**Product**

A folding multirotor drone for inspection work, which carries its own emergency flotation.

**Who needs it, and why**

- Crews who inspect bridges, power lines and coasts fly over water every day.
- An aircraft that ditches today sinks with its camera and its data. They want both back.

**Flight**

- Carries a 2.7 kg payload under the nose.
- Hovers for at least 20 minutes with that payload.
- Weighs at most 8.5 kg ready to fly, without payload.
- Unfolded and without propellers, fits in 900 × 900 × 500 mm.
- Senses obstacles in all six directions.

**Handling**

- The arms fold and the battery is changed without tools.

**After ditching**

- Aircraft and payload stay afloat, in water down to 5 °C.
- The flotation starts to act within 1.5 s of landing in water, even if the aircraft has no power.
- Rain, spray and wet grass must not set it off.
- Until it is needed, the case of each flotation unit stays within 180 × 60 × 60 mm.
- The crew can make it ready again with hand tools.

**Must fit**

- Existing payloads: 54 mm twist-lock connector, held by two M3 screws 36 mm apart, with 12 V at 3 A and a data line.

**Environment**

- Rain and salt spray.

**Volume and cost**

- 5,000 a year.
- A premium professional tool. Reliability comes before price, but the volume should still pay for good tooling.

**Open**

- Processes and suppliers.

## Design

### What the brief means in newtons

At the mass limit the aircraft takes off at 8.5 + 2.7 = 11.2 kg, or 110 N. I want 1.5 times that as full thrust for gusts, 165 N. The flotation must displace 11.2 litres.

My mass budget is 6.58 kg, so 9.28 kg with payload. If one skid lands first, it takes the whole 91 N.

### Choices that shape the aircraft

| Question | Chosen | Alternative, and why it loses |
|---|---|---|
| Rotors | Four, 533 mm across | Six in a ring, with the same gap between tips, fit the size limit only at about 340 mm. Their discs total 0.54 m² against 0.89, so hovering takes about 28% more power |
| Energy | Two 52.8 V, 5.9 Ah packs | One pack saves 1.35 kg, but hovers for about 14 minutes |
| Buoyancy | Two gas-filled bags of about 6 litres | A foam block of 180 × 60 × 60 mm displaces 0.65 litres |
| Arm lock | Threaded sleeve on a taper | A plain latch with 0.1 mm of play over a 20 mm couple lets the motor move 1.5 mm |
| Trigger | Water probes, geared motor and sear | A dissolving pill softens in damp air, and must be taken out to disarm it |

Four rotors can't spare one. The floats are meant for that case over water; whether they survive the fall has to be tested. Over land, a failed rotor drops 10 kg on whoever stands below. A parachute that stops the rotors and opens by itself must be added; its size and place have to be worked out. Below the height that it needs to open, nobody may stand under the aircraft.

The floats sit on the skids, below the propellers. That is also below the centre of mass, so the aircraft floats but may turn over. Its stability, and the bags' hold when it lies upside down, have to be worked out before release.

### Lift: rotor, blade and battery

Neighbouring motors stand at least 607 mm apart, which leaves 74 mm between propeller tips. Each rotor gives 43 N at 5,000 rpm, 172 N in all. The outrunner gives 1.1 N m peak and 0.7 rated.

I estimate 7.35 kg from the pieces, so hovering with payload takes 24.6 N per rotor on average. That needs 1.1 × 24.6/43 = 0.63 N m at 3,780 rpm, or 250 W at the shaft. Four motors at 85% efficiency, plus electronics, draw about 1.2 kW. The packs are at 52.8 V when full and average about 46.2 V, so they hold 548 Wh. With 80% of that, the aircraft hovers for 22 minutes.

The payload hangs 172 mm ahead of the legs and moves the centre of mass to an estimated 37 mm ahead of them. Each front rotor then carries about 28 N, at 1.1 × 28/43 = 0.72 N m, just over the motor's rating. At the mass limit it is 1.1 × 31.2/43 = 0.80 N m, so the front motors must be rated for a tenth more, about 0.9 N m, as balance and torque are estimates. That takes a stator about 3 mm longer, which adds mass and lowers the propellers, so the fold's clearances have to be worked out again. Kept level, the four give about 150 N at most, short of the 165 N that I wanted at the mass limit. That takes 47 N and 1.2 N m from each front rotor, so the new motors, arms and blades must be laid out for it.

Each blade lifts 21.5 N, about 147 mm from its pivot. At the washers' edge, 5 mm out, that is 3.05 N m on a 22 × 5.5 mm root: 28 MPa. Spin pulls the blade straight with an estimated 725 N. A plate ties the heads of both blade screws together, so each screw is held at both ends. The hub's end takes 725 × 5.75/9 = 463 N, which is 66 MPa in the screw's 3 mm neck. The pull adds 725/121 = 6 MPa in the root. Fatigue and creep of the nylon, and the neck's bending and preload, are still to be worked out.

### An arm that folds without play

The front motor is 310 mm from its fold: 43 × 310 = 13.3 N m. The fold pin stands 13 mm beside the arm's axis, which leaves the bore free for the harness. Flanged bushes and the sleeve carry the moment as a 20 mm couple, 670 N at each end.

The sleeve closes a 2.5° taper over two half shells. Running it back takes 13.5 mm, or 6.75 turns of its 2 mm thread. That is slow, but it needs no tool and the sleeve stays captive.

The arm is a 22 × 20 mm carbon tube. Where it leaves the knuckle it sees 43 × 258.5/331 mm³ = 34 MPa.

All arms fold by 112°. The front fold axes lean 20°, so those arms rise and the rear arms pass below them. Folded, the motors lie about 155 and 175 mm from the middle plane, instead of 353 and 307.

### Legs for a one-sided landing

The struts lean 28°. At the socket's mouth, 91 × sin 28° × 228 mm = 9.7 N m bends a 20 × 18 mm carbon tube: 36 MPa, or 44 at the mass limit's 110 N. A touchdown on the skid's front end adds 110 × 174 mm = 19.1 N m fore and aft, at the strut's pin hole. Tube, socket and tee must be calculated for that, and for a hard landing. A threaded collar releases each leg.

### A float that waits, then fires once

A 12 g carbon dioxide cartridge gives 12/44 × 22.8 = 6.2 litres at 5 °C, enough to fill one bag. Two webbing tethers carry each bag's 60 N, so the valve carries none of it.

The main spring gives 45 N/mm. Compressed by 9 mm it holds about 410 N. At the seal 375 N are left, and 305 N once through, against an estimated 260 N to pierce it; that force, and what the spring loses while cocked, must be measured. A lever brings the 410 N down to 410 × 3.3/38 = 36 N on a half-shaft cam. The cam needs an estimated 0.07 N m when dry, and the gear motor gives 0.22 at stall. Each float has its own cell.

The probes hang in open-bottomed wells, 12 mm above the case's underside. They must stay bridged for 0.2 s. The cam then turns 90°, which takes 0.5 s at the motor's free speed of 180°/s and about 0.7 s against dry friction.

The check valve holds the gas in, so each bag also has a capped dump valve on its crown. With the bag pressed to 1 kPa, its 10 mm bore passes about 1.5 litres a second, and the 6.2 litres leave in about 4 s.

The bag is of 0.25 mm coated cloth. With the dump valve it needs a lid 15 mm deep, which makes the packed case 49 mm high. Thinner cloth would allow a shallower lid.

### Materials and processes at 5,000 a year

| Pieces | Material | Process, and what it asks |
|---|---|---|
| Deck, belly, spine, forks, knuckles, motor mounts, bases, bells, hubs, leg sockets, firing heads | Aluminium A380 | Die-cast with draft; threads, pin holes and bearing seats are machined |
| Nose, tray, cover; battery cases and caps | PC-ABS; V0 grade for the packs | Moulded; even walls, rounded inside corners |
| Sleeves, collars, tees, latch and its plate, gimbal mount, blades | PA6-GF30 | Moulded; large threads are tapped afterwards |
| Antenna housings | ASA | Moulded |
| Float case, inner cover | PP | Moulded; the lid's hinge is part of the case |
| Arm tubes, struts, skids | Carbon fibre | Bought cut; end slots clock arm tubes and struts |
| Tie plates, duct floor | Aluminium 5052-H32 | Blanked |
| Heat sink | Aluminium 6063-T6 | Extruded, sawn |
| Motor shafts; spacers and spring plugs | Stainless 303; aluminium 6061-T6 | Turned |
| Strikers, pins; sear levers, cams | Stainless 420, hardened | Turned; metal-moulded |
| Springs | Stainless 304 | Coiled |
| Bag panels | Coated nylon | Cut flat, welded on an 8 mm rim |
| Port cap, skid caps, board holders; grip pads; cell pads | EPDM; EPDM; foam | Pressed; die-cut; die-cut |
| Circuit boards | FR4 | Etched, soldered |

Stators, magnet rings, sealed stainless 688 bearings, cells, cameras, cartridges, gear motors, valves and screws are bought.

### Rain, air and wiring

The computer's 12 W goes into a finned sink in a closed duct, so the wet cooling air never meets the boards. Deck and belly bear on the forks alone, and sealant fills the 0.4 mm seam between them.

Power, signal and antenna leads run through each arm. Three loose coils in the tube give slack for folding. Each speed controller lies at its motor, behind a 20 A fuse.

Twelve cameras and six range finders cover the six directions. A thirteenth camera looks ahead for the pilot.

### Assembly and service

1. Build the motors, then the arms with their harnesses.
2. Fit leg sockets and power board to the belly. Lay in the arms, plug their leads, apply sealant and close the deck.
3. Add flight board, computer, duct, nose and sensor bar from below upward.
4. Fit gimbal mount, latch plate, packs and legs.
5. Build each firing head without its main spring, and set lever and cam. Fit the cartridge, then spring and plug, which cock it. Fold the bag and strap the float on.
6. Fit the battery latch.

After firing, the crew opens the dump valves, presses the gas out, caps them and repeats step 5 with a screwdriver, a 10 mm spanner and a pin spanner.

### Check against the brief

| Target | Verdict |
|---|---|
| 2.7 kg payload | Missed with these motors: level full thrust is about 1.5 times the weight at 10.05 kg, but the front motors hover at 0.72 N m against 0.7 rated |
| 20 minutes' hover | To be tested; estimate 22 without the additions |
| 8.5 kg | Met on the 7.35 kg estimate; to be weighed with the additions |
| 900 × 900 × 500 mm | Met without the parachute: about 675 × 790 × 432; to be checked with it |
| Six directions | Met without the parachute, which must leave the upward sensors a clear view |
| Folding and battery change without tools | Met with these motors; the fold's clearances have to be worked out again for the stronger front ones |
| Afloat at 5 °C | To be tested: about 12 litres for 10.05 kg |
| Acts within 1.5 s, without aircraft power | To be tested; 0.7 to 0.9 s plus the motor's run-up |
| Ignores rain, spray and grass | To be tested |
| Flotation case 180 × 60 × 60 mm | Met: 154 × 48 × 49 |
| Made ready with hand tools | Met: screwdriver, 10 mm spanner and pin spanner; the bags are emptied by hand through their dump valves |
| Payload connector | Met: 54 mm twist-lock, two M3 screws 36 mm apart, 12 V at 3 A and a data lead |
| Rain and salt spray | To be tested; salt gets past plain shields, so the motor bearings are sealed and stainless. The blackened steel screws would rust: they must be stainless, and the 12.9 blade screws and their hardened washers zinc-flake coated |
| 5,000 a year, premium | Processes suit the volume; not costed |

The weak spots are mass, the front motors' load and attitude in the water. The estimate is 0.77 kg over my budget, which raises the leg load by 8%. The floats save the aircraft from sinking, not from getting wet. Sea water can set a 52.8 V pack on fire, even after recovery. Each pack must be watertight and cut off its own blades under water, but never in rain. How it tells the two apart has to be worked out; tightness and cut-off have to be tested.

The model below doesn't have the parachute, the stronger front motors or the packs' protection yet, and all three hold up its release, as does the open question of stability in the water. Next:

1. Settle parachute and packs, on which people's safety hangs.
2. Redraw the front motors, and lay out the fold again.
3. Weigh the additions: about 0.6 kg more brings the hover down to 20 minutes. Beyond that, the packs must hold more or other pieces weigh less.

design.py (build123d, millimetres) builds the pieces and their assembly, and ends with product, the parts list, where each made piece names the folder of its shop programs. Its other words: bodies: what moves as one, the first standing still; joins: how the copies of a body hold; joints: a tree, each at 0 in the pose drawn; stops: copies that meet at the end of a range; followers: pushed along until they touch; springs: their two ends; cables: drawn only; order: each copy with the way it comes from, and how far; show: about six seconds of the product at work; carries: the load of its use; yearly: how many are made in a year; spec: the ratings, loads, sizes and flows of such a product; drives: what moves each axis; tools: tool points with their payload; balances: it walks, flies, swims or balances; tolerances: datums, sizes and fits that matter, by piece. Part 1 of 4:

FILE: design.py
"""Folding quadcopter with a gas-inflated emergency float on each leg. The nose points to -x."""

import functools
import math

from build123d import *


DRAFT, SHUT_OFF = 1.0, 4  # the second where steel shuts on steel
WALL, INSIDE_R, RIB_R = 2.0, 1, 0.8  # inside corners of the mouldings
PITCH = {2.5: 0.45, 3: 0.5, 4: 0.7, 5: 0.8}  # metric coarse
GROMMET_HOLE, HARNESS_D = 8.5, 7.6
COIL_R, COIL_PITCH, COIL_TURNS = 5, 36, 3  # the harness in each arm
PILOT = 2.45  # for 2.9 mm thread-forming screws
CUT, ALONG_X, UP, DOWN = Mode.SUBTRACT, Plane.YZ, (0, 0, 1), (0, 0, -1)

# Arms: motor axis in plan, heading, fold station to motor, roll of the fold's axis
ARM_Z = 292
ARMS = {"front": ((-299, 353), 122, 310, 20), "rear": ((306, 307), 53, 285, 0)}
ARM_TUBE, LEG_TUBE, TUBE_WALL, BOND = 22, 20, 1, 0.1
SLOT_W, SLOT_L, TUBE_KEY_L = 3, 4, 3.5  # a slot across a tube's end, and the key in the socket that clocks it
FOLD = 112

# Fold: x runs out along the arm from the pin, y is the way it folds, z lies along the pin
PIN_Y, PIN_D, PIN_L = 13, 5, 24
EYE_R, EYE_HALF, EYE_TO, EAR_HALF = 6, 6, 10, 12
BUSH_D, BUSH_L, BUSH_FLANGE, BUSH_T, END_FLOAT = 7, 5, 11, 1, 0.1
SPIGOT_D, SPIGOT_BORE, SPIGOT_FROM, SPIGOT_TO, KEY_R, KEY_FLANK = 20, 14, -32.5, -10.5, 12.4, 30
FORK_FACE, SHELL_FROM, SHELL_TO, SHELL_BORE = -7, 7, 27, 19.6
CONE_AT, CONE_R, TAPER, CONE_TO = 30, 14.6, 2.5, 26  # the taper that the sleeve seats on, which ends on the half shells
HOOP_R, HOOP_TO = 14.3, 28.5  # the knuckle's closed hoop behind them stays clear of the sleeve over all its take-up
KNUCKLE_END, TUBE_FROM = 51.5, 30
LOCK_THREAD, LOCK_PITCH, LOCK_RELIEF_D, LOCK_TRAVEL, TAKE_UP = 28, 2, 25.2, 13.5, 3.5
LOCK_FROM = HOOP_TO + TAKE_UP  # thread and mouth of the sleeve keep this travel in hand, 0.3 of the taper's diameter
LOCK_TO, STOP_D, STOP_T = KNUCKLE_END - LOCK_TRAVEL, 30, 1  # the sleeve's shoulder, and the DIN 988 ring that it runs back against
SLEEVE_D, SLEEVE_FROM, SLEEVE_L, SLEEVE_FLUTES = 39, EYE_TO + TAKE_UP, 37, 12

# Motor pod: the origin lies where the motor's axis meets the arm's, x outward
POD_FLOOR, POD_PLATE, POD_R = -14, 3.5, 14
POD_FROM, POD_TO, POD_END, TUBE_TO = -22, 7, 40, 4
POD_TOP = POD_FLOOR + POD_PLATE
MOTOR_BOLT_R, MOTOR_BOLT_ANGLES = 25, (45, 135, 225, 315)
MOTOR_BOLTS = [(MOTOR_BOLT_R * math.cos(math.radians(a)), MOTOR_BOLT_R * math.sin(math.radians(a))) for a in MOTOR_BOLT_ANGLES]
POD_SCREWS = [(0, MOTOR_BOLT_R), (0, -MOTOR_BOLT_R)]  # these hold the antenna housing alone
ESC_Z, ESC_FROM, ESC_TO, ESC_W, ESC_SCREW = -3, -104, 31, 17, 26
ESC_FEED, ESC_PLUG, LAMP_PLUG = (-101, 2.4), (-95, 0), (17.4, -4.4)
PHASE_WAY, PHASE_PITCH = (17.6, 7), 4.2
PHASE_PADS = [(PHASE_WAY[0] + k * PHASE_PITCH, 6) for k in (-1, 0, 1)]
POST_X, POST_D, POST_TOP, FOOT = 20, 41, 39, 2
CAP_FROM, CAP_TOP, CAP_D, CAP_TOP_D = 33, 73, 48, 38
HOUSING_END, HOUSING_SCREW = POST_X + POST_D / 2 + 0.3, (40.3, 0, -6.3)
HOLDER_X, HOLDER_L, HOLDER_BORE, FILLER_FROM = -90, 8, 16, -30
MAST = [(POD_TOP, POD_TO + 0.4, HOUSING_END, 15), (15, POD_TO + 1, HOUSING_END - 0.6, 14.5), (63, 23, POD_END - 5, 10)]  # z, x0, x1, half width
LAMP_D, LAMP_Z, THIN_WALL = 8, 10, 1.8

# Motor, 6009 size: z from the base's mounting face
MOTOR_D, BASE_PLATE, BASE_RIM, BASE_VENTS = 67, 4.5, 6.5, 8
STATOR_D, STATOR_BORE, STATOR_TOP, STATOR_L, STATOR_TEETH = 60, 20, -8, 9, 24
BEARING_BORE, BEARING_D, BEARING_W = 8, 16, 5  # 688
BEARING_TOP, BASE_END, PRELOAD_GAP, SHAFT_WASHER_T = -4, -22, 0.8, 0.8
SPACER_L = BEARING_TOP - BASE_END - 2 * BEARING_W
BELL_Z, BELL_PLATE, BELL_SEAT, BELL_RIM, BELL_VENTS = -25, 2.5, 3.5, 7, 6
RING_BORE, MAGNETS = 64.6, 28
PILOT_D, PILOT_L, HUB_BOLT = 14, 5, 14.5
STATOR_SEAT, RING_SEAT = STATOR_BORE / 2 - 0.02, RING_BORE / 2 - 0.02  # bonded
BEARING_SEAT, SHAFT_SEAT, LEAD_IN = BEARING_D / 2 + 0.015, BEARING_BORE / 2 - 0.01, 0.4  # the outer rings slide in with retaining compound; the shaft is pressed
BELL_NOSE, SPACER_D, SPACER_BORE = BASE_END - BELL_Z, 15.9, 13.5

# Propeller, 21 x 10 inch
HUB_T, HUB_W, HUB_BOSS, PIVOT_R = 6, 15, 1, 36
ROOT_T, ROOT_D, PIVOT_D, SHOULDER_L = 5.5, 22, 5, 10
ROOT_FLAT = 6  # the root stays flat this far out from the pivot, for its washers
SEAT_T, SLIP_T = 1, 0.5  # a hardened washer under the screw's shoulder, and a PTFE washer on each side of the root
TIE_L, TIE_W, TIE_R, TIE_T, TIE_HOLES = 85, 13, 6, 2, [(PIVOT_D + 0.1, PIVOT_R), (6.4, HUB_BOLT)]
HUB_TRUE, TIE_TRUE = 0.07, 0.09  # positions of the blade screws' holes in hub and tie plate
WAVE_GAP = SHOULDER_L - 2 * SLIP_T - ROOT_T - TIE_T  # 1.2 to 2.1 over all tolerances, for a spring that is 3 free and 0.6 solid
# span from the pivot; leading edge y, z; trailing edge y, z; thickness
BLADE = [(30, 18, 4.7, -23.6, -8.9, 4.4), (50, 18, 5.5, -23, -9, 4), (84, 18.5, 5.5, -16.5, -6, 3.6),
         (124, 18, 5.5, -10, -1.5, 3), (164, 17.5, 5.5, -4, 1.2, 2.4), (198, 17, 5.5, 1, 2.7, 1.9)]
BLADE_TIP = [BLADE[-1], (214, 9.5, 5, -0.5, 3.4, 1.5), (230.5, 0.5, 4.2, -2.5, 3.8, 1.1)]
BLADE_LAND = 0.8
# The shank leaves the root with its whole section and fades into the aerofoil: rows as above, then the edges' land
SHANK = [(ROOT_FLAT, ROOT_D / 2, 0, -ROOT_D / 2, 0, ROOT_T, ROOT_T), (10, 12.4, 0.1, -13.2, -0.4, ROOT_T, 5.1), (14, 14.8, 0.7, -16.8, -1.8, ROOT_T, 4.1),
         (18, 16.4, 1.6, -19.8, -4, 5.3, 3), (22, 17.2, 2.8, -21.7, -6.3, 5, 1.9), (26, 17.7, 3.9, -22.9, -8, 4.7, 1.1)]
BLADE_RANGE = (-115, 132)  # from the tie plate to the hub
ROTOR_ANGLES = {("front", 1): 39.8, ("front", -1): 145, ("rear", 1): 138.6, ("rear", -1): 43.9}

# Legs: the leg's z runs up the strut from the skid's axis
SKID_Y, SKID_Z, SKID_FROM, SKID_TO, LEG_LEAN = 198, 13, -174, 166, 28
SKID_CAP_L, SKID_CAP_D, SKID_CAP_END = 28, 26, 4
TEE_HALF, TEE_TOP, TEE_D = 22, 42, 24.6
LEG_SOCKET_L, LEG_THREAD, LEG_PITCH, LEG_FLANGE, LEG_DEPTH, LEG_PIN_D = 64, 26, 1.5, 6, 56, 4
LEG_BOLTS, LEG_PAD, LEG_PAD_HALF = [(x, y) for x in (18, -18) for y in (3, -11)], 2.6, 25  # y outboard; the belly's seat for the socket
LEG_COLLAR_D, LEG_WING, LEG_FLARE, LEG_NUT, LEG_MALE, LEG_RELIEF = 31, 24, 17, 12, 15, 3

# Float: x along the skid from the case's middle, y outboard, z from its underside
CASE_L, CASE_W, CASE_H, CASE_WALL = 154, 40, 34, 1.3
LID_H = 15
CATCH_W, CATCH_H = 16, 4.6
PAD_L, PAD_W, PAD_T, PAD_SQUEEZE = 22, 10, 3, 0.6
STRAP_X, STRAP_W, STRAP_T = 60, 20, 1
BRIDGE_Y, BRIDGE_T, BRIDGE_FROM, BRIDGE_TO = -23, 1.8, 3.2, 17.8  # each strap passes behind a bridge outside the wall
CASE_Y, CASE_Z, LID_Y = SKID_Y + LEG_TUBE / 2 + PAD_T - PAD_SQUEEZE - BRIDGE_Y, 3, CASE_W + 1.6
GAS_Y, GAS_Z = -7.3, 12  # the axis of cartridge and firing head
CELL_X, CELL_Y, CELL_D, CELL_L, CELL_RIBS = -73.3, 9.9, 15.6, 27, (-66, -53)  # CR2
TRIGGER_BOARD, TRIGGER_BOARD_Z, PROBES, PROBE_D, WELL_ROOF = (37, 73.5, 2.8, 17.4), 14.5, [(48, 14.4), (68, 14.4)], 2, 1.8
CELL_PLUG, SEAR_PLUG, ARMING_PLUG = (40.5, 14), (40.5, 7.1), (68.5, 6.3)
ARMING_X, ARMING_Z, ARMING_D, ARMING_L = 58, 7, 8, 11
INNER_Z, INNER_T, INNER_SCREWS, SEAL_CORD, SEAL_GAP = 22, 1.5, [(-42.2, 4.9), (69.5, -6)], 1.5, 1.2

CARTRIDGE_D, CARTRIDGE_L, CARTRIDGE_END, CARTRIDGE_SEAL = 18.6, 83, 8, 0.3
NECK_D, NECK_PITCH, NECK_CORE, NECK_FROM, NECK_TO = 9.525, 25.4 / 24, 8.5, -1.5, 6  # 3/8-24 UNF
RELIEF_D, RELIEF_FROM, RELIEF_TO = 9.8, 4.3, 7.5  # the tap's lead runs out in this groove
SEAT_D, SEAT = 7.2, CARTRIDGE_END + 1.2  # the cartridge bottoms on a ledge, with its 4 x 1.5 O-ring squeezed by a fifth
HEAD_D, HEAD_NOSE_D, HEAD_WAIST_D, HEAD_FROM, HEAD_L = 18.6, 14, 11.6, -1.2, 65
CHAMBER_FROM, CHAMBER_TO, CHAMBER_D, SPRING_BORE, OUTLET_X, OUTLET_H = 11, 22, 6, 14, 13.8, 8.5
PLUG_FROM, PLUG_NOSE, PLUG_THREAD, PLUG_PITCH = 50.5, 3.5, 16, 1
STROKE, PISTON_FROM, NEEDLE_D, NEEDLE_TIP, FLANGE_T, TAIL_D, TAIL_END = 3.5, 15.5, 2.2, 5.2, 2.5, 5, 58.5
LEVER_PIVOT, LEVER_PIN_D, LEVER_PIN_L, LEVER_HUB, LEVER_T, LEVER_CATCH, LEVER_SWING = (31.5, 9.75), 2.5, 10, 2.6, 2.5, 1, 12
LEVER_BORE = 2.65  # as moulded; the play takes up what hardening moves
MOTOR_WALL, CAM_Y, CAM_Z, CAM_D, CAM_CHORD, CAM_FINGER = (-14.5, -8), 17, -0.9, 4.5, 0.75, 3.5
CAM_FROM, CAM_BORE, CAM_KEY, CAM_LUG, CAM_TURN = 1, 3.15, 1.08, (3.6, 1.6, 1.5), 90  # lug: reach, width, length
CRADLES = [(-42, CARTRIDGE_D), (-20, CARTRIDGE_D), (3, HEAD_NOSE_D), (56, HEAD_D)]

# Bag: x as in the aircraft, y outboard in the plane of the seam
BAG_Y, BAG_Z, BAG_TILT, BAG_CROWN, BAG_BELLY, CLOTH = 232, 150, 22, 62, 94, 0.25  # 70-denier nylon with its TPU coat
BAG_SEAM = [(159, 5), (173, 37), (188, 77), (191, 111), (172, 133), (130, 137), (74, 135), (12, 129), (-49, 116), (-75, 101), (-87, 62), (-99, 3), (-115, -53), (-129, -98),
            (-122, -114), (-100, -121), (-40, -122), (28, -120), (88, -116), (114, -108), (132, -88), (144, -45)]
BAG_FLANGE = 8  # the welded rim outside the seam
CREASES = [((-10, 104), (32, 28)), ((62, 126), (84, 56)), ((124, 126), (118, 60)), ((-80, 72), (-60, 22)), ((-106, -36), (-72, -52))]
CREASE_DEPTH, CREASE_HALF = 4, 12
BAG_MIDDLE, VALVE_D, VALVE_FLANGE, VALVE_NUT = (30, 6), 8, 26, 10
DUMP_D, DUMP_FLANGE, DUMP_CAP, DUMP_H = 10, 26, 16, 6  # the crew empties the bag through this valve
BAG_FLAT_Y, BAG_FLAT = 25, (37, 10)  # valve and tethers draw the belly flat: where, and by how much more each way
TETHER_X, TETHER_W, PATCH_D, PATCH_T = 28, 10, 24, 0.6

# Frame: a deck and a belly that meet in the arms' plane; z from there, but the flight board's from the deck's top
FRAME_FRONT, FRAME_REAR, FRAME_HALF, DECK_H, BELLY_H, PAN_H = -138, 134, 70, 16, 15, 30
PAN_FROM, PAN_TO, PAN_HALF, PAN_WALL = -112, 98, 67.5, 2.4
PAN_RIB, DRAINS = 10, [(-92, 0), (0, 0), (78, 0)]
CLAMP_X, CLAMP_Y, BOSS_D = -21.5, 14.8, 6.6
CLAMP_GAP = 0.4  # deck and belly bear on the forks alone
HATCH, KERB_H = (-48, -35, -46, 46), 4  # the way for the leads through the deck
DECK_TOP = ARM_Z + DECK_H
POWER_BOARD, POWER_Z, POWER_HOLES = (-96, 20, -35, 35), -21, [(-91, 29), (15, 29)]
FLIGHT_BOARD, FLIGHT_Z, FLIGHT_HOLES = (-112, -52, -30, 30), 5, [(-108, 26), (-56, 26)]
PACK_PLUG, GIMBAL_PLUG = (-41, 24), (-92, 0)
ARM_PLUGS, SIGNAL_PLUGS = {"front": (-82, 27), "rear": (6, 27)}, {"front": (-89, 19.5), "rear": (13, 19.5)}
FEED_PLUG, BUTTON_PLUG, LINK_PLUG, FAN_PLUG = (-56, 0), (-56, -16), (-82, 26), (-82, -26)
BOARD_T = 1.6
LEG_L = (ARM_Z - BELLY_H - SKID_Z) * math.cos(math.radians(LEG_LEAN)) + (SKID_Y - PAN_HALF) * math.sin(math.radians(LEG_LEAN)) - LEG_PAD
LOWER_SENSOR_X, LOWER_CAMERA_Y, LOWER_BEACON_X = 62, 27, 32

# Nose housing; z from the deck's top
NOSE = [(-130, 36), (-105, 59), (-29.4, 59)]
NOSE_H, NOSE_LUGS = 97, [(-88, 63.2), (-40, 63.2)]
FAN_X, FAN_HOLES, FAN_BOSS = -78, [(16, 16), (-16, -16)], 8
HARNESS_X, COLLAR_BORE, COLLAR_D, COLLAR_H = -42, 12, 15, 6
PILOT_CAMERA_Z, VENT_Z, VENTS = 70, 52.5, range(-98, -57, 8)
SINK_W, SINK_L, SINK_H, SINK_FINS, COMPUTER_H = 42, 56, 18, 8, 10
STANDOFF_L, COMPUTER_PLUGS, PLUGS_APART = 20, 11, 4
DUCT_FROM, DUCT_TO, DUCT_T, DUCT_RIB, DUCT_GROMMET = -101.5, -54.5, 1, 2.3, (FAN_X, -44)  # the wet air's duct
DUCT_Z = FLIGHT_Z + BOARD_T + STANDOFF_L + COMPUTER_H
DUCT_HALF = NOSE[-1][1] - WALL - DUCT_Z * math.tan(math.radians(DRAFT))

# Batteries, and the spine between them
PACK_W, PACK_H, PACK_L, PACK_CAP, PACK_CHAMFER, PACK_WALL = 64, 92, 155, 22, 7, 1.6
PACK_Y, PACK_Z, PACK_FRONT = 37.5, DECK_TOP + NOSE_H / 2, -28
PACK_RIBS, RAIL_Y, PLUG_W, PLUG_H = (-23, 13), 52.5, 12, 28
PACK_PLAY, PACK_PAD, LATCH_DISH = 0.2, 1.15, 36
STACK_FROM, STACK_H, FOAM_L, FOAM_W, FOAM_T, PACK_VENT = 12, 77, 136, 48, 5, (18, 0)  # the foam gives the cells 8% to swell
SOCKET_X, SOCKET_WALL, SOCKET_LIP, SOCKET_FLANGE, SOCKET_BACK = -30.6, 3, 2, 2.5, -10.5
SPINE_HALF, SPINE_END, SPINE_SCREWS, PLATE_SCREW, PLATE_T = 5, 124.8, (-10, 110), 24.5, 2.5
LATCH_L, LATCH_HALF, LATCH_H, LATCH_ARCH, LATCH_BLOCKS = 62, 5.2, 13, 3.2, (9.6, 17)
LATCH_SHOULDER, LATCH_SPRING, LATCH_DOG, LATCH_LIFT = 12, 2.5, 1, 1.3

# Sensor bar; z from the seam between tray and cover
BAR = [(-131, 34), (-121, 47), (-103, 61), (109, 61), (122, 57.5), (122.3, 43.5), (128.5, 35), (131, 20)]
TRAY_H, COVER_H, SHOULDER, SENSOR_Z = 4, 21, 4, 9
BAR_Z = DECK_TOP + NOSE_H + TRAY_H
BAR_SCREWS, COVER_SCREWS = [(-43, 20), (-43, 38)], [(78, 39)]  # the rear pair lies in the finger recesses
RECESS_DEPTH, PIPS = 8, [(-29, 58), (34, 58)]
PLENUM, PLENUM_WALL, PLENUM_KERB, PORT_LEAD = (-112, -51.4, -33, 33), 1.8, 2.5, (12, 4.3)
HUB_X, HUB_S, HUB_H, UPPER_PORT_H, HUB_PLUGS = -14, 46, 6, 8, range(-18, 19, 6)
CAMERA_D, RANGER_D, RANGER_Y, LIGHT_D, BUTTON_D, PORT_D = 10, 9, 6, 18, 20, 34
SENSOR_X, TOP_CAMERA_Y, LIGHT_Y, BEACON_X, BUTTON_X, PORT_AT = 104, 48, 25, 23, 64, (-71, 4)
SIDE_CAMERAS, SIDE_RANGER, FRONT_CAMERA_Y, REAR_CAMERA_Y = (-75, 63), -3, 25, 49.4
RIB_PANELS, RIB_PITCH = [(-95, -49, 6), (-33, 41, 4), (47, 79, 6)], 5  # from, to, ribs to each side

# Gimbal mount
BRACKET = [(-114, 30), (-140, 46), (-166, 49), (-193, 72), (-202, 63), (-180, 43), (-171, 28)]
GIMBAL_PLATE = [(-140, 44), (-166, 47), (-193, 71), (-201, 63), (-176, 39), (-178, 34), (-192, 34)]
BRACKET_H, BRACKET_SCREWS, DAMPERS, DAMPER_H = 8, [(-126, 22)], [(-192.3, 62.8), (-150, 36)], 12
PORT_X, PLATE_H, GIMBAL_WAY = -172, 6, -122
DAMPER_BEAD, DROP, DROP_WASHER_T = 1.5, 2, 0.8  # a screw through each damper catches the plate after this drop
PORT_SCREWS = [(PORT_X, 18)]
BRACKET_Z = ARM_Z - BELLY_H - BRACKET_H


# ---------------------------------------------------------------- sketches and features

def lean(depth, draft=DRAFT):
    return depth * math.tan(math.radians(draft))


def both(points):
    """The points, and their mirror images across the middle plane."""
    return [(x, side * y) for side in (1, -1) for x, y in points]


def whole(half):
    """A symmetric outline from its half."""
    return [*half, *((x, -y) for x, y in reversed(half))]


def outline(points, radius=0, inset=0):
    """A polygon with rounded corners, drawn in by inset."""
    with BuildSketch() as sketch:
        turning = sum(a[0] * b[1] - a[1] * b[0] for a, b in zip(points, [*points[1:], points[0]]))
        Polygon(*(points if turning > 0 else points[::-1]), align=None)
        if inset:
            offset(amount=-inset, kind=Kind.INTERSECTION)
        if radius:
            fillet(sketch.vertices(), radius)
    return sketch.sketch.face()


def rect(x0, x1, y0, y1, radius=0, inset=0):
    return outline([(x0 + inset, y0 + inset), (x1 - inset, y0 + inset), (x1 - inset, y1 - inset), (x0 + inset, y1 - inset)], radius)


def link(a, b, width):
    """A slot's outline between two centres."""
    a, b = Vector(a), Vector(b)
    with BuildSketch() as sketch:
        with Locations((a + b) / 2):
            SlotCenterToCenter((b - a).length, width, rotation=math.degrees(math.atan2(b.Y - a.Y, b.X - a.X)))
    return sketch.sketch.face()


def prism(face, z0, z1, draft=DRAFT, on=Plane.XY):
    """The face extruded from z0 to z1 above a plane, narrowing by the draft."""
    if draft:
        narrow = Face(face.outer_wire().offset_2d(-lean(abs(z1 - z0), draft), kind=Kind.INTERSECTION))
        return skin([(face, z0), (narrow, z1)]).moved(on.location)
    with BuildPart() as feature:
        extrude(face, z1 - z0, dir=UP)
    return feature.solid().moved(on.location * Pos(0, 0, z0))


def spun(profile, on=Plane.XY):
    """A profile of (radius, height) revolved about a plane's normal."""
    with BuildPart() as feature:
        with BuildSketch(Plane.XZ):
            Polygon(*profile, align=None)
        revolve(axis=Axis.Z)
    return feature.solid().moved(on.location)


def pegs(d, z0, z1, at=((0, 0),), draft=DRAFT, on=Plane.XY):
    """Round bosses or holes of diameter d at z0, narrowing toward z1."""
    peg = spun([(0, z0), (d / 2, z0), (d / 2 - lean(abs(z1 - z0), draft), z1), (0, z1)])
    return [peg.moved(on.location * Pos(x, y)) for x, y in at]


def bores(d, z0, z1, at=((0, 0),), on=Plane.XY):
    return pegs(d, z0, z1, at, 0, on)


def skin(sections):
    """Straight faces from each (outline, height) to the next."""
    with BuildPart() as feature:
        loft([face.moved(Pos(0, 0, z)) for face, z in sections], ruled=True)
    return feature.solid()


def coved(room, side, radius=INSIDE_R):
    """The room of a cup, rounded where its walls meet its top (side 1) or its bottom."""
    return room.fillet(radius, room.edges().group_by(Axis.Z)[-1 if side > 0 else 0])


def inside_corners(part, within):
    """The sharp inside edges of a part that lie in a box (x0, x1, y0, y1, z0, z1)."""
    def hollow(edge, faces):
        at = edge @ 0.5
        a, b = (face.normal_at(at) for face in faces)
        return a.get_angle(b) > 30 and faces[0].distance_to(at + b * 0.05 - a * 0.05 * a.dot(b)) < 0.005

    sides = {}
    for face in part.faces():
        for edge in face.edges():
            if all(low <= v <= high for v, low, high in zip(edge @ 0.5, within[::2], within[1::2])):
                sides.setdefault(edge, []).append(face)
    return [edge for edge, faces in sides.items() if len(faces) == 2 and hollow(edge, faces)]


def tapped(holes):
    """Holes of (mouth, way in, thread, thread's depth, drill's depth); a through hole has both depths alike."""
    cutters = []
    for at, way, d, deep, drilled in holes:
        core = (d - PITCH[d]) / 2
        rest = [(core, deep), (core, drilled), (0, drilled + 0.6 * core)] if drilled > deep else [(0, deep)]
        cutters.append(spun([(0, -0.5), (d / 2, -0.5), (d / 2, deep), *rest], Plane(at, z_dir=way)))
    return cutters


def ring_of(shape, count, start=0):
    return [shape.rotate(Axis.Z, start + k * 360 / count) for k in range(count)]


def vent(r0, r1, count, spoke, radius):
    """The opening between two of count spokes; the first spoke lies along x."""
    with BuildSketch() as sketch:
        Circle(r1)
        Circle(r0, mode=CUT)
        with PolarLocations(r1 / 2, count):
            Rectangle(r1 + 2, spoke, mode=CUT)
        fillet(sketch.vertices(), radius)
    return sketch.faces().sort_by_distance((r1, 0.01))[0]


# ---------------------------------------------------------------- arm fold

STOP_REACH = lean(SHELL_BORE / 2 - 0.2)  # each half shell reaches past the middle by its draft, so that they butt with the arm straight


def cone_r(x):
    """Radius of the locking taper."""
    return CONE_R + lean(CONE_AT - x, TAPER)


def clearing(x0, x1, y0, y1):
    """A block to cut away, whose sides open both ways from the parting at z = 0."""
    reach = 20
    wide = rect(x0, x1, y0, y1, 0, -lean(reach))
    return skin([(wide, -reach), (rect(x0, x1, y0, y1), 0), (wide, reach)])


def fork_core():
    """The cable way, the hollow of the tongue, and the gap between the ears."""
    way = spun([(0, SPIGOT_FROM - 4), (SPIGOT_BORE / 2 - 0.5, SPIGOT_FROM - 4), (SPIGOT_BORE / 2, FORK_FACE - 3), (SHELL_BORE / 2 - 0.4, FORK_FACE), (SHELL_BORE / 2 + 0.6, 50), (0, 50)], ALONG_X)
    half = EYE_HALF + BUSH_T + END_FLOAT / 2 + lean(50 + BUSH_FLANGE / 2, 0.5)
    return way + prism(rect(0, 26, -half, half), 50, FORK_FACE, 0.5, ALONG_X)


def fork_keys(play=0):
    """A wedge above and below the spigot. Deck and belly close on them and so set the fork's roll, upright or tilted."""
    root, tip = SPIGOT_D / 2 - 1, 1 + play
    wedge = [(-tip - lean(KEY_R - root, KEY_FLANK), root), (-tip, KEY_R + play), (tip, KEY_R + play), (tip + lean(KEY_R - root, KEY_FLANK), root)]
    return [prism(outline([(y, side * z) for y, z in wedge]), SPIGOT_FROM - 1, SPIGOT_FROM + 3.4, 0, ALONG_X) for side in (1, -1)]


def make_fork(cast=False):
    """Clamped in the frame by its spigot. Its tongue is the flight stop. The bushes' flanges fill the gap between its ears,
    so that they and the sleeve share the arm's moment as a couple 20 mm long, 670 N at full thrust."""
    with BuildPart() as fork:
        add(spun([(0, SPIGOT_FROM - 3), (12.5, SPIGOT_FROM - 3), (12.5, SPIGOT_FROM - 0.2), (SPIGOT_D / 2, SPIGOT_FROM - 0.1), (SPIGOT_D / 2, SPIGOT_TO + 0.1),
                  (cone_r(SPIGOT_TO), SPIGOT_TO + 0.3), (cone_r(SHELL_TO - 0.5), SHELL_TO - 0.8), (0, SHELL_TO - 0.4)], ALONG_X))
        add([clearing(FORK_FACE, 40, STOP_REACH, 30), clearing(SPIGOT_FROM - 9, SPIGOT_FROM - 2.6, -20, 20)], mode=CUT)
        with BuildSketch() as ear:
            Polygon((SPIGOT_TO + 0.5, 5), (0, PIN_Y - EYE_R + 0.3), (0, PIN_Y + EYE_R - 0.3), (FORK_FACE, PIN_Y + EYE_R + 0.2), (SPIGOT_TO + 0.5, PIN_Y + EYE_R + 0.2), align=None)
            with Locations((0, PIN_Y)):
                Circle(EYE_R)
        add([prism(ear.face(), 0, side * EAR_HALF) for side in (1, -1)])
        add(fork_keys())
        add(fork_core(), mode=CUT)
        if not cast:
            add(bores(PIN_D - 0.02, -15, 15, [(0, PIN_Y)]), mode=CUT)
    return fork.part


def tube_keys(floor, way):
    """Two keys on the floor of an arm tube's socket."""
    r, half = ARM_TUBE / 2, SLOT_W / 2 - 0.03
    return [prism(rect(*sorted((side * (r - TUBE_WALL), side * (r + 2))), -half, half), floor, floor + way * TUBE_KEY_L, 0, ALONG_X) for side in (1, -1)]


def knuckle_core():
    return spun([(0, SHELL_FROM - 0.5), (SHELL_BORE / 2 - 0.2, SHELL_FROM - 0.5), (SHELL_BORE / 2 + 0.1, TUBE_FROM), (ARM_TUBE / 2 + BOND / 2, TUBE_FROM),
                 (ARM_TUBE / 2 + BOND / 2 + lean(KNUCKLE_END - TUBE_FROM, 0.6), KNUCKLE_END), (0, KNUCKLE_END)], ALONG_X) - tube_keys(TUBE_FROM, 1)


def make_knuckle(cast=False):
    """Bonded on the tube. The flat heel behind its eye meets the fork when the arm is folded."""
    crest = HOOP_R if cast else LOCK_THREAD / 2
    heel = [Vector(0, PIN_Y) + Vector(FORK_FACE, y).rotate(Axis.Z, -FOLD) for y in (EYE_R - 0.1, 3)]
    relief = [] if cast else [(HOOP_R, HOOP_TO), (LOCK_RELIEF_D / 2, HOOP_TO), (LOCK_RELIEF_D / 2, LOCK_FROM), (crest, LOCK_FROM)]
    with BuildPart() as knuckle:
        add(spun([(0, SHELL_FROM - 0.3), (cone_r(SHELL_FROM), SHELL_FROM), (cone_r(CONE_TO), CONE_TO), (HOOP_R, CONE_TO + 0.5), *relief, (crest, KNUCKLE_END - 1),
                  (crest - 1, KNUCKLE_END), (0, KNUCKLE_END)], ALONG_X))
        add(clearing(0, SHELL_TO, -30, -STOP_REACH), mode=CUT)
        add(knuckle_core(), mode=CUT)
        with BuildSketch() as eye:
            Polygon((0, PIN_Y - EYE_R + 0.5), (SHELL_FROM - 1, 10.2), (EYE_TO, 10.2), (EYE_TO, PIN_Y + 1), *heel, (0, PIN_Y + EYE_R - 0.3), align=None)
            with Locations((0, PIN_Y)):
                Circle(EYE_R)
        add([prism(eye.face(), 0, side * EYE_HALF) for side in (1, -1)])
        add([pegs(BUSH_D - 0.6, side * EYE_HALF, 0, [(0, PIN_Y)], 2)[0] for side in (1, -1)] if cast else bores(BUSH_D, -15, 15, [(0, PIN_Y)]), mode=CUT)
    return knuckle.part


def make_lock_sleeve(moulded=False):
    """Screws down the knuckle until its taper grips tongue and knuckle together. Run back, it stops at a ring while still on its thread."""
    end, step, r, room = SLEEVE_FROM + SLEEVE_L, LOCK_FROM, SLEEVE_D / 2, STOP_D / 2 + 0.3
    bore, draft = (LOCK_THREAD - LOCK_PITCH * moulded) / 2, lean(LOCK_TO - step, 0.55) * moulded
    with BuildPart() as sleeve:
        add(spun([(cone_r(SLEEVE_FROM) + 0.5, SLEEVE_FROM), (r + 0.2, SLEEVE_FROM), (r - 0.4, end - 2), (r - 2, end), (room + lean(end - LOCK_TO), end), (room, LOCK_TO),
                  (bore, LOCK_TO), (bore + draft, step), (cone_r(step), step), (cone_r(SLEEVE_FROM + 0.5), SLEEVE_FROM + 0.5)]))
        add(ring_of(pegs(8, end + 1, SLEEVE_FROM + 5, [(r + 2.6, 0)])[0], SLEEVE_FLUTES), mode=CUT)
    return sleeve.part


def make_fold_bush():
    """Its flange seats on z = 0."""
    bore, r = PIN_D / 2 + 0.015, BUSH_D / 2
    with BuildPart() as bush:
        add(spun([(bore, BUSH_T), (BUSH_FLANGE / 2, BUSH_T), (BUSH_FLANGE / 2, 0), (r, 0), (r, BUSH_T - BUSH_L + 0.5), (r - 0.3, BUSH_T - BUSH_L), (bore, BUSH_T - BUSH_L)]))
    return bush.part


def tube(d, length, near=(), far=()):
    """Roll-wrapped carbon tube, bought cut to length, and slotted across its ends at these angles."""
    slot = rect(-d, d, -SLOT_W / 2, SLOT_W / 2)
    with BuildPart() as part:
        add(spun([(d / 2 - TUBE_WALL, 0), (d / 2, 0), (d / 2, length), (d / 2 - TUBE_WALL, length)]))
        for ends, angles in (((0, SLOT_L), near), ((length, length - SLOT_L), far)):
            for angle in angles:
                add(prism(slot, *ends, 0).rotate(Axis.Z, angle), mode=CUT)
    return part.part


def make_front_tube():
    """One of its outer slots levels the right motor, the other the left."""
    _, _, length, roll = ARMS["front"]
    return tube(ARM_TUBE, length - TUBE_FROM + TUBE_TO, [0], [roll, -roll])


def make_rear_tube():
    return tube(ARM_TUBE, ARMS["rear"][2] - TUBE_FROM + TUBE_TO, [0], [0])


# ---------------------------------------------------------------- motor pod

def socket_section(grow=0, draft=DRAFT):
    """The pod's section: round above, with drafted sides down to the floor."""
    r, low = POD_R + grow, POD_FLOOR - grow
    with BuildSketch() as section:
        with BuildLine():
            arch = CenterArc((0, 0), r, draft, 180 - 2 * draft)
            Polyline(arch @ 1, (-r - lean(-low, draft), low), (r + lean(-low, draft), low), arch @ 0)
        make_face()
    return section.face()


def mount_core():
    r = ARM_TUBE / 2 + BOND / 2
    return spun([(0, POD_FROM - 20), (r + lean(TUBE_TO - POD_FROM + 20, 0.6), POD_FROM - 20), (r, TUBE_TO), (9.7, TUBE_TO), (9.6, POD_TO + 1), (0, POD_TO + 1)], ALONG_X) - tube_keys(TUBE_TO, -1)


LUG_END = HOUSING_END - THIN_WALL - 0.1
MOUNT_TAPS = [((ESC_SCREW, 0, ESC_Z), DOWN, 3, ESC_Z - POD_FLOOR, ESC_Z - POD_FLOOR), ((LUG_END, 0, HOUSING_SCREW[2]), (-1, 0, 0), 3, 5.6, 7),
              *(((x, y, POD_TOP), DOWN, 3, POD_PLATE, POD_PLATE) for x, y in POD_SCREWS)]


def make_motor_mount(cast=False):
    """Bonded on the tube in a jig that holds its floor and the fork's spigot. Four countersunk screws clamp the motor to it, metal on metal."""
    with BuildPart() as mount:
        add(prism(socket_section(), POD_FROM, POD_TO, 0, ALONG_X))
        add(prism(rect(POD_FROM, POD_TO, -20, 20), POD_FLOOR, 20), mode=Mode.INTERSECT)
        for y in (-4.5, 4.5):
            add(prism(rect(POD_FROM + 4, -2, y - 1.1, y + 1.1, 0.8), 11.5, POD_R + 1))  # ribs
        add(prism(rect(-4, POD_END, -15, 15, 11), POD_FLOOR, POD_TOP))
        add([prism(link((x, y), (x * 0.6 + 4, y / 2.2), 9), POD_FLOOR, POD_TOP) for x, y in MOTOR_BOLTS + POD_SCREWS])
        add(prism(link((ESC_SCREW, 0), (LUG_END - 3.5, 0), 7), POD_TOP, ESC_Z))  # lug for controller and housing
        add(mount_core(), mode=CUT)
        add(pegs(3.5, POD_TOP, POD_FLOOR, MOTOR_BOLTS) + pegs(6.76, POD_TOP, POD_TOP - 2, MOTOR_BOLTS, 45), mode=CUT)
        add(pegs(GROMMET_HOLE, POD_TOP, POD_FLOOR, [PHASE_WAY], 0.5), mode=CUT)
        if not cast:
            add(tapped(MOUNT_TAPS), mode=CUT)
    return mount.part


def pod_feet(reach):
    """Two feet that are screwed to the mount's side ears."""
    add([prism(link(screw, wall, 7.5), POD_TOP, POD_TOP + FOOT) for screw, wall in zip(POD_SCREWS, both([reach]))])
    add(pegs(3.5, POD_TOP + FOOT, POD_TOP, POD_SCREWS), mode=CUT)


def end_holes():
    """In a housing's outer wall: the lamp's window, and the spot-faced hole of its third screw."""
    face, _, z = HOUSING_SCREW
    hole = spun([(0, LUG_END - 0.2), (1.7, LUG_END - 0.2), (1.7, face), (3.2, face), (3.2, POD_END + 25), (0, POD_END + 25)], ALONG_X)
    return [*bores(LAMP_D + BOND, POD_END - 4, POD_END + 25, [(0, LAMP_Z)], ALONG_X), Pos(0, 0, z) * hole]


def mast_arch():
    return prism(rect(0, POD_TO + 6, -11, 11), POD_TOP - 1, 9.5, SHUT_OFF)


def make_radio_mast():
    """Covers the speed controller of a front pod, and holds a radio antenna."""
    with BuildPart() as mast:
        add(skin([(rect(x0, x1, -w, w, 5), z) for z, x0, x1, w in MAST]))
        pod_feet((14, 15))
        tops = (0, 0, THIN_WALL)
        add(skin([(rect(x0 + 0.2, x1, -w, w, 3.2, THIN_WALL), z - top) for (z, x0, x1, w), top in zip(MAST, tops)]), mode=CUT)
        add([mast_arch(), *end_holes()], mode=CUT)
    return mast.part


def post_arch():
    return prism(socket_section(0.3, SHUT_OFF), -5, POD_TO + 3, 0, ALONG_X) & prism(rect(-4, POST_X, -POST_D, POST_D), POD_TOP - 1, POST_TOP, SHUT_OFF)


def make_antenna_post():
    """Covers the speed controller of a rear pod, and carries the satellite antenna."""
    at = [(POST_X, 0)]
    with BuildPart() as post:
        add(pegs(POST_D + 0.6, POD_TOP, POST_TOP, at))
        pod_feet((14, 19))
        add(coved(pegs(POST_D + 0.6 - 2 * THIN_WALL, POD_TOP, POST_TOP - THIN_WALL, at)[0], 1), mode=CUT)
        add([post_arch(), *end_holes(), *pegs(7, POST_TOP, POST_TOP - 3, at)], mode=CUT)
    return post.part


def make_antenna_cap():
    seat = (POST_D + 0.6) / 2 - lean(POST_TOP - POD_TOP) + BOND / 2
    top = CAP_TOP_D / 2
    with BuildPart() as cap:
        add(spun([(0, CAP_TOP), (top, CAP_TOP), (CAP_D / 2, CAP_FROM + 3), (CAP_D / 2 + 0.05, CAP_FROM), (seat + lean(POST_TOP - CAP_FROM), CAP_FROM), (seat, POST_TOP),
                  (seat - 0.6, POST_TOP), (seat - 0.9, CAP_TOP - 16), (top - THIN_WALL + 0.2, CAP_TOP - THIN_WALL), (0, CAP_TOP - THIN_WALL)]))
        fillet(cap.edges().group_by(Axis.Z)[-1], 2)
        fillet(cap.edges().filter_by_position(Axis.Z, CAP_TOP - THIN_WALL - 0.01, CAP_TOP - THIN_WALL + 0.01).filter_by(GeomType.CIRCLE).sort_by(SortBy.RADIUS)[0], INSIDE_R)
    return cap.part


def make_satellite_antenna():
    with BuildPart() as antenna:
        add(spun([(0, 0), (16, 0), (16, 3), (13, 3), (13, 28), (12, 28), (12, 3), (0, 3)]))
        add(bores(4, 0, -4))
    return antenna.part


def make_radio_antenna():
    with BuildPart() as antenna:
        add(prism(rect(-0.8, 0, -4.5, 4.5), 0, 40, 0))
    return antenna.part


def make_status_lamp():
    with BuildPart() as lamp:
        add(spun([(0, 1.2), (2.5, 0.8), (LAMP_D / 2, 0), (LAMP_D / 2, -2.8), (5, -2.8), (5, -4.4), (0, -4.4)]))
    return lamp.part


def make_speed_controller():
    with BuildPart() as board:
        add(bare_board((ESC_FROM, ESC_TO, -ESC_W / 2, ESC_W / 2), [(ESC_SCREW, 0)]))
        add(bores(1.75, 0, BOARD_T, both([ESC_FEED]) + PHASE_PADS), mode=CUT)
    return board.part


def make_board_holder():
    """An arch that is clipped on the free end of the speed controller and slides into the tube with it. The board would else ring at the rotor's speed."""
    half = ESC_W / 2
    with BuildPart() as holder:
        with BuildSketch():
            Circle(ARM_TUBE / 2 - TUBE_WALL + 0.1)
            Circle(HOLDER_BORE / 2, mode=CUT)
            add([rect(-12, 12, -12, ESC_Z - 2), rect(0.6 - half, half - 0.6, -12, ESC_Z + 1), rect(-half, half, ESC_Z + 0.1, ESC_Z + BOARD_T - 0.1)], mode=CUT)
        extrude(amount=HOLDER_L)
    return holder.part


def make_gap_filler():
    """Injected under the controller's bridges, it leads their heat into the mount, which stands in the rotor's inflow: 6 K/W, or 50 K at 15 A."""
    with BuildPart() as filler:
        with BuildSketch(ALONG_X.offset(FILLER_FROM)):
            Circle(ARM_TUBE / 2 - TUBE_WALL)
            add(rect(-12, 12, ESC_Z, 12), mode=CUT)
        extrude(amount=TUBE_TO - FILLER_FROM)
    return filler.part


# ---------------------------------------------------------------- motor

BASE_TAPS = [((x, y, 0), DOWN, 3, BASE_PLATE, BASE_PLATE) for x, y in MOTOR_BOLTS]
BASE_MOUTH = [(BEARING_SEAT + LEAD_IN, BASE_END), (BEARING_SEAT, BASE_END + LEAD_IN)]


def make_motor_base(cast=False):
    """Vented base with the bearing tube. The thrust passes through the lower bearing, the spacer and the upper outer ring to a shoulder."""
    stock, r = 0.4 * cast, MOTOR_D / 2
    draft = lean(14) * cast
    seat, bore = STATOR_SEAT + stock, BEARING_SEAT - stock
    mouth = [(bore, BASE_END)] if cast else BASE_MOUTH
    with BuildPart() as base:
        add(spun([(6.8, 0), (r + 0.1, 0), (r, -BASE_RIM), (r - 1.8, -BASE_RIM), (r - 2, -BASE_PLATE), (12.1, -BASE_PLATE), (12, STATOR_TOP - stock), (seat + draft, STATOR_TOP - stock),
                  (seat, BASE_END), *mouth, (bore - 1.4 * draft, BEARING_TOP - stock), (6.9, BEARING_TOP - stock)]))
        opening = vent(13.5, r - 3, BASE_VENTS, 3, 1.2)
        add(ring_of(prism(opening, -BASE_PLATE - 0.01, 0.01, 2), BASE_VENTS), mode=CUT)
        add(ring_of(pegs(6.8, 0, -BASE_PLATE, [(MOTOR_BOLT_R, 0)], 2)[0], BASE_VENTS))
        if not cast:
            add(tapped(BASE_TAPS), mode=CUT)
    return base.part


BELL_TAPS = [((x, 0, 0), UP, 3, 5, 5) for x in (HUB_BOLT, -HUB_BOLT)]


def make_motor_bell(cast=False):
    """Carries the magnet ring on its rim and the propeller's hub on its pilot. With ring and shaft it is balanced to G2.5, by putty inside the rim."""
    stock, r = 0.4 * cast, MOTOR_D / 2
    draft, nose = 0.1 * cast, BELL_NOSE + stock
    seat, bore = RING_SEAT + stock, SHAFT_SEAT - stock
    with BuildPart() as bell:
        add(spun([(bore - 2 * draft, -PILOT_L), (PILOT_D / 2 - 0.1, -PILOT_L), (PILOT_D / 2, 0), (r + 0.1, 0), (r, BELL_SEAT + stock), (seat + draft, BELL_SEAT + stock), (seat, BELL_RIM), (r - 3.2, BELL_RIM),
                  (r - 3.4, BELL_PLATE), (5.25, BELL_PLATE), (5.2, nose), (bore, nose)]))
        add(ring_of(prism(vent(19.5, r - 5, BELL_VENTS, 6, 2), BELL_PLATE + 0.01, -0.01, 2), BELL_VENTS), mode=CUT)
        add(pegs(7, BELL_PLATE, 5, [(HUB_BOLT, 0), (-HUB_BOLT, 0)], 2))
        add(prism(rect(r - 0.15, r + 5, -8, 8), BELL_RIM, -1), mode=CUT)  # land for the gate
        if not cast:
            add(tapped(BELL_TAPS), mode=CUT)
    return bell.part


SHAFT_END, SHAFT_TOP, SHAFT_HEAD_D, SHAFT_HEAD_T, UNDERCUT_R, UNDERCUT_W = BELL_Z - PILOT_L, BEARING_TOP + PRELOAD_GAP, 11, 1, 3.75, 2
SHAFT_R, SLIDING_R, SHAFT_STEP = BEARING_BORE / 2 + 0.002, BEARING_BORE / 2 - 0.011, BASE_END + BEARING_W + 1  # k5 in bell and lower bearing, f7 in the upper
SHAFT = [(SHAFT_HEAD_D / 2, SHAFT_END - SHAFT_HEAD_T), (SHAFT_HEAD_D / 2, SHAFT_END), (UNDERCUT_R, SHAFT_END), (UNDERCUT_R, SHAFT_END + UNDERCUT_W), (SHAFT_R, SHAFT_END + UNDERCUT_W),
         (SHAFT_R, SHAFT_STEP), (SLIDING_R, SHAFT_STEP + 0.5), (SLIDING_R, SHAFT_TOP - LEAD_IN), (SLIDING_R - LEAD_IN, SHAFT_TOP)]
SHAFT_TAP = ((0, 0, SHAFT_TOP), DOWN, 3, 6.5, 8)


def make_motor_shaft():
    """Its screw seats the washer on the shaft's end. The upper inner ring slides on with retaining compound, which sets while a wave spring alone preloads both bearings, with 25 N."""
    with BuildPart() as shaft:
        add(spun([(0, SHAFT_END - SHAFT_HEAD_T), *SHAFT, (0, SHAFT_TOP)]))
        add(tapped([SHAFT_TAP]), mode=CUT)
    return shaft.part


def make_bearing_spacer():
    """Between the outer rings, centred by the bore."""
    with BuildPart() as spacer:
        add(spun([(SPACER_BORE / 2, 0), (SPACER_D / 2, 0), (SPACER_D / 2, SPACER_L), (SPACER_BORE / 2, SPACER_L)]))
    return spacer.part

def make_stator():
    """Laminated core of the frameless motor."""
    with BuildPart() as core:
        with BuildSketch(Plane.XY.offset(STATOR_TOP)):
            Circle(STATOR_D / 2)
            Circle(STATOR_D / 2 - 1.2, mode=CUT)
            with PolarLocations(STATOR_D / 2, STATOR_TEETH, 180 / STATOR_TEETH):
                Rectangle(4, 1.6, mode=CUT)
            with PolarLocations(23, STATOR_TEETH):
                Rectangle(12.6, 2.2)
            Circle(18)
            Circle(STATOR_BORE / 2, mode=CUT)
        extrude(amount=-STATOR_L)
    return core.part


def make_winding():
    """The coils on the stator's teeth, with the ring of their links."""
    with BuildPart() as winding:
        with BuildSketch(Plane.YZ.offset(19)):
            with Locations((0, STATOR_TOP - STATOR_L / 2)):
                RectangleRounded(4.7, STATOR_L + 4.6, 2)
                Rectangle(2.2, STATOR_L, mode=CUT)
        coil = extrude(amount=9, mode=Mode.PRIVATE).solid()
        add([*ring_of(coil, STATOR_TEETH), spun([(17, STATOR_TOP), (19.6, STATOR_TOP + 0.4), (19.6, STATOR_TOP + 1.8), (17, STATOR_TOP + 1.8)])])
    return winding.part


def make_magnet_ring():
    with BuildPart() as ring:
        add(spun([(RING_BORE / 2, BELL_Z + BELL_SEAT), (MOTOR_D / 2, BELL_Z + BELL_SEAT), (MOTOR_D / 2, STATOR_TOP + 0.5), (RING_BORE / 2, STATOR_TOP + 0.5)]))
        with BuildSketch(Plane.XY.offset(STATOR_TOP)):
            with PolarLocations(STATOR_D / 2 + 1.5, MAGNETS):
                Rectangle(2.2, 5.6)
        extrude(amount=-STATOR_L)
    return ring.part


# ---------------------------------------------------------------- propeller

HUB_TAPS = [((x, 0, -HUB_T - HUB_BOSS), UP, 4, HUB_T + HUB_BOSS, HUB_T + HUB_BOSS) for x in (PIVOT_R, -PIVOT_R)]


def make_propeller_hub(cast=False):
    with BuildPart() as hub:
        add(prism(link((-PIVOT_R, 0), (PIVOT_R, 0), HUB_W), 0, -HUB_T, 2))
        add(pegs(11, -HUB_T, -HUB_T - HUB_BOSS, [(PIVOT_R, 0), (-PIVOT_R, 0)], 10))
        add(pegs(PILOT_D + 8, 0, -HUB_T, draft=2))
        add([prism(rect(*span, -4.5, 4.5, 2), 0.01, WALL - HUB_T, 3) for span in ((19.5, 31), (-31, -19.5))], mode=CUT)
        add(pegs(PILOT_D + 0.1, 0, -HUB_T) + pegs(3.6, 0, -HUB_T, [(HUB_BOLT, 0), (-HUB_BOLT, 0)]), mode=CUT)
        if not cast:
            add(tapped(HUB_TAPS), mode=CUT)
    return hub.part


def make_tie_plate():
    """Ties the heads of both blade screws together, which puts them in double shear. The hub's screws pass through it."""
    with BuildPart() as plate:
        with BuildSketch():
            RectangleRounded(TIE_L, TIE_W, TIE_R)
            for d, x in TIE_HOLES:
                with Locations((x, 0), (-x, 0)):
                    Circle(d / 2, mode=CUT)
        extrude(amount=TIE_T)
    return plate.part


def aerofoil(hand, x, y0, z0, y1, z1, thick, edge=BLADE_LAND):
    """A flat-bottomed section with a land at each edge, which is small but for the shank's."""
    at = lambda share, up: (x, hand * (y0 + (y1 - y0) * share), z0 + (z1 - z0) * share + up)
    land, swell, below = edge / 2, thick - edge, 0.2
    shares = ((0, 0), (0.1, 0.7), (0.33, 1), (0.7, 0.62), (1, 0))
    upper = Edge.make_spline([at(s, land + swell * (1 - below) * h) for s, h in shares], parameters=[s for s, _ in shares])
    lower = Edge.make_spline([at(s, -land - swell * below * h) for s, h in shares], parameters=[s for s, _ in shares])
    return Wire([upper, Edge.make_line(upper @ 1, lower @ 1), lower, Edge.make_line(lower @ 0, upper @ 0)])


def blade_rows(count=13):
    """The shank's sections, then the blade's at even steps along its span."""
    rows = list(SHANK)
    for k in range(count):
        x = BLADE[0][0] + (BLADE[-1][0] - BLADE[0][0]) * k / (count - 1)
        a, b = next(pair for pair in zip(BLADE, BLADE[1:]) if x <= pair[1][0])
        rows.append([u + (v - u) * (x - a[0]) / (b[0] - a[0]) for u, v in zip(a, b)])
    return rows


def blade(hand):
    with BuildPart() as part:
        add(Solid.make_loft([aerofoil(hand, *row) for row in blade_rows()]))
        add(Solid.make_loft([aerofoil(hand, *row) for row in BLADE_TIP], ruled=True))
        with BuildSketch(Plane.XY.offset(-ROOT_T / 2)):
            with BuildLine():
                arc = CenterArc((0, 0), ROOT_D / 2, 90, 180)
                Polyline(arc @ 1, (ROOT_FLAT, -ROOT_D / 2), (ROOT_FLAT, ROOT_D / 2), arc @ 0)
            make_face()
        extrude(amount=ROOT_T, dir=UP)
        Hole(PIVOT_D / 2 + 0.1)
        add(prism(rect(-ROOT_D, 0.2 - ROOT_D / 2, -5, 5), -ROOT_T, ROOT_T, 0), mode=CUT)  # land for the gate
    return part.part


def make_ccw_blade():
    return blade(1)


def make_cw_blade():
    return blade(-1)


# ---------------------------------------------------------------- frame

def heading(which, side, turn=0):
    angle = math.radians(ARMS[which][1] + turn)
    return Vector(math.cos(angle), side * math.sin(angle))


def fold_plane(which, side, rolled=True):
    """At the fold station: x out along the arm, y the way it folds."""
    (x, y), _, length, roll = ARMS[which]
    out, across = heading(which, side), heading(which, side, -90 if which == "front" else 90)
    roll = math.radians(roll * rolled)
    return Plane(Vector(x, side * y, ARM_Z) - out * length, x_dir=out, z_dir=out.cross(across * math.cos(roll) + Vector(UP) * math.sin(roll)))


def corner(which, points, side=1):
    """Places in plan, from places along and across an arm."""
    return [tuple(fold_plane(which, side, False).from_local_coords(point))[:2] for point in points]


CORNERS = [(which, side) for which in ARMS for side in (1, -1)]
LUG = [(CLAMP_X, -19.6), (SPIGOT_TO, -15), (SPIGOT_TO, 15), (CLAMP_X, 19.6)]
FRAME = whole([(FRAME_FRONT, 48), *corner("front", LUG), (-96, FRAME_HALF), (100, FRAME_HALF), *corner("rear", LUG[::-1]), (FRAME_REAR, 38)])
CLAMP_SCREWS = [point for which, side in CORNERS for point in corner(which, both([(CLAMP_X, CLAMP_Y)]), side)]


def frame_half(depth):
    """The shell of deck or belly, with a saddle in a rib and the outer wall for each fork."""
    way = math.copysign(1, depth)
    floor = depth - way * WALL
    body = prism(outline(FRAME, 4), 0, depth, 1.5)
    add(body.fillet(1.8, body.edges().group_by(Axis.Z)[-1 if depth > 0 else 0]))
    add(prism(outline(FRAME, 2, WALL), 0, floor, 1.5), mode=CUT)
    for which, side in CORNERS:
        rib = [(SPIGOT_FROM, -26), (SPIGOT_FROM + 2.6, -26), (SPIGOT_FROM + 2.6, 22), (SPIGOT_FROM, 23.5)]
        add(prism(outline(corner(which, rib, side)), floor, 0, 1.5) & body)
    add([peg & body for peg in pegs(8.6, floor, 0, CLAMP_SCREWS, 1.5)])
    add(saddles(), mode=CUT)


def saddles():
    """The seats of the spigots, which the frame's screws draw tight, and the notches of their keys."""
    seat = [*bores(SPIGOT_D - 0.04, SPIGOT_FROM - 1, SPIGOT_TO + 1, on=ALONG_X), *fork_keys(0.02)]
    return [Pos(0, 0, -ARM_Z) * fold_plane(*arm).location * cutter for arm in CORNERS for cutter in seat]


def saddle_plugs(depth):
    """What of the saddles the die's core forms: their outer ends lean where the cavity shuts on them."""
    reach = prism(outline(FRAME, 4, -0.9), 0, depth, SHUT_OFF)
    return [plug for saddle in saddles() if (plug := saddle & reach)]


DECK_CLAMP_TAPS = [((x, y, 0), UP, 4, 11, 13) for x, y in CLAMP_SCREWS]
DECK_TAPS = [*(((x, y, DECK_H), DOWN, 3, 7, 7) for x, y in both(NOSE_LUGS)), *(((x, y, DECK_H + FLIGHT_Z), DOWN, 3, 7, 7) for x, y in both(FLIGHT_HOLES))]


def pack_pads(z, way):
    """Ramps that take up the draft of the packs' ribs, and lead their plugs in."""
    return [prism(rect(PACK_FRONT + 7, PACK_FRONT + 19, y - 2.6, y + 2.6), z, z + way * PACK_PAD, 30) for _, y in both([(0, PACK_Y + rib) for rib in PACK_RIBS])]


def make_deck(cast=False):
    under = DECK_H - WALL
    with BuildPart() as deck:
        frame_half(DECK_H)
        add([prism(link((x, y), (x, math.copysign(65.4, y)), BOSS_D), under, DECK_H - 7, 2) for x, y in both(NOSE_LUGS)])
        add(pegs(BOSS_D, DECK_H, DECK_H + FLIGHT_Z, both(FLIGHT_HOLES), 2))
        add([prism(rect(-20, 112, side * (RAIL_Y + 1) - 1, side * (RAIL_Y + 1) + 1), DECK_H, DECK_H + 1.8, 3) for side in (1, -1)] + pack_pads(DECK_H, 1))
        add([prism(rect(x - 1, x + 1, -FRAME_HALF + 1, FRAME_HALF - 1), under, under - 6, 2) for x in (-22, 22, 70)])
        add(prism(rect(*HATCH, 5.6, -1.7), DECK_H, DECK_H + KERB_H, 2))
        add(prism(rect(*HATCH, 4), under, DECK_H + KERB_H, 2), mode=CUT)
        add(pegs(3.5, under, DECK_H, [(x, 0) for x in SPINE_SCREWS], 2), mode=CUT)
        add(pegs(2.9, 0, 8.5, CLAMP_SCREWS, 2) if cast else tapped(DECK_CLAMP_TAPS + DECK_TAPS), mode=CUT)
    return deck.part


def make_frame_seal():
    """A bead that is laid on the belly's rim and round the four spigots, and cures in the closed seam."""
    spigots = [Pos(0, 0, -ARM_Z) * fold_plane(*arm).location * ALONG_X.location for arm in CORNERS]
    inside, r = SPIGOT_TO - WALL, SPIGOT_D / 2
    with BuildPart() as seal:
        add(prism(Face(outline(FRAME, 4).outer_wire(), [outline(FRAME, 2, WALL).outer_wire()]), 0, -CLAMP_GAP, 0))
        add([at * spun([(0, inside - 1.5), (r + 0.2, inside - 1.5), (r + 1.2, inside + 0.05), (0, inside + 0.05)]) for at in spigots])
        add([at * bores(SPIGOT_D, SPIGOT_FROM, 0)[0] for at in spigots], mode=CUT)
    return seal.part


def leg_plane(side):
    angle = math.radians(LEG_LEAN)
    return Plane((0, side * SKID_Y, SKID_Z), x_dir=(1, 0, 0), z_dir=(0, -side * math.sin(angle), math.cos(angle)))


def pan(wall, floor):
    """The belly's pan, whose sides stand square to the legs."""
    slope = math.radians(LEG_LEAN)
    level = lambda z, r: (rect(PAN_FROM - BELLY_H - z + 1.4 * wall, PAN_TO + BELLY_H + z - 1.4 * wall, -(half := PAN_HALF + (z + BELLY_H) / math.tan(slope) - wall / math.sin(slope)), half, r), z)
    return skin([level(floor - BELLY_H, 8), level(floor - PAN_H, 6)])
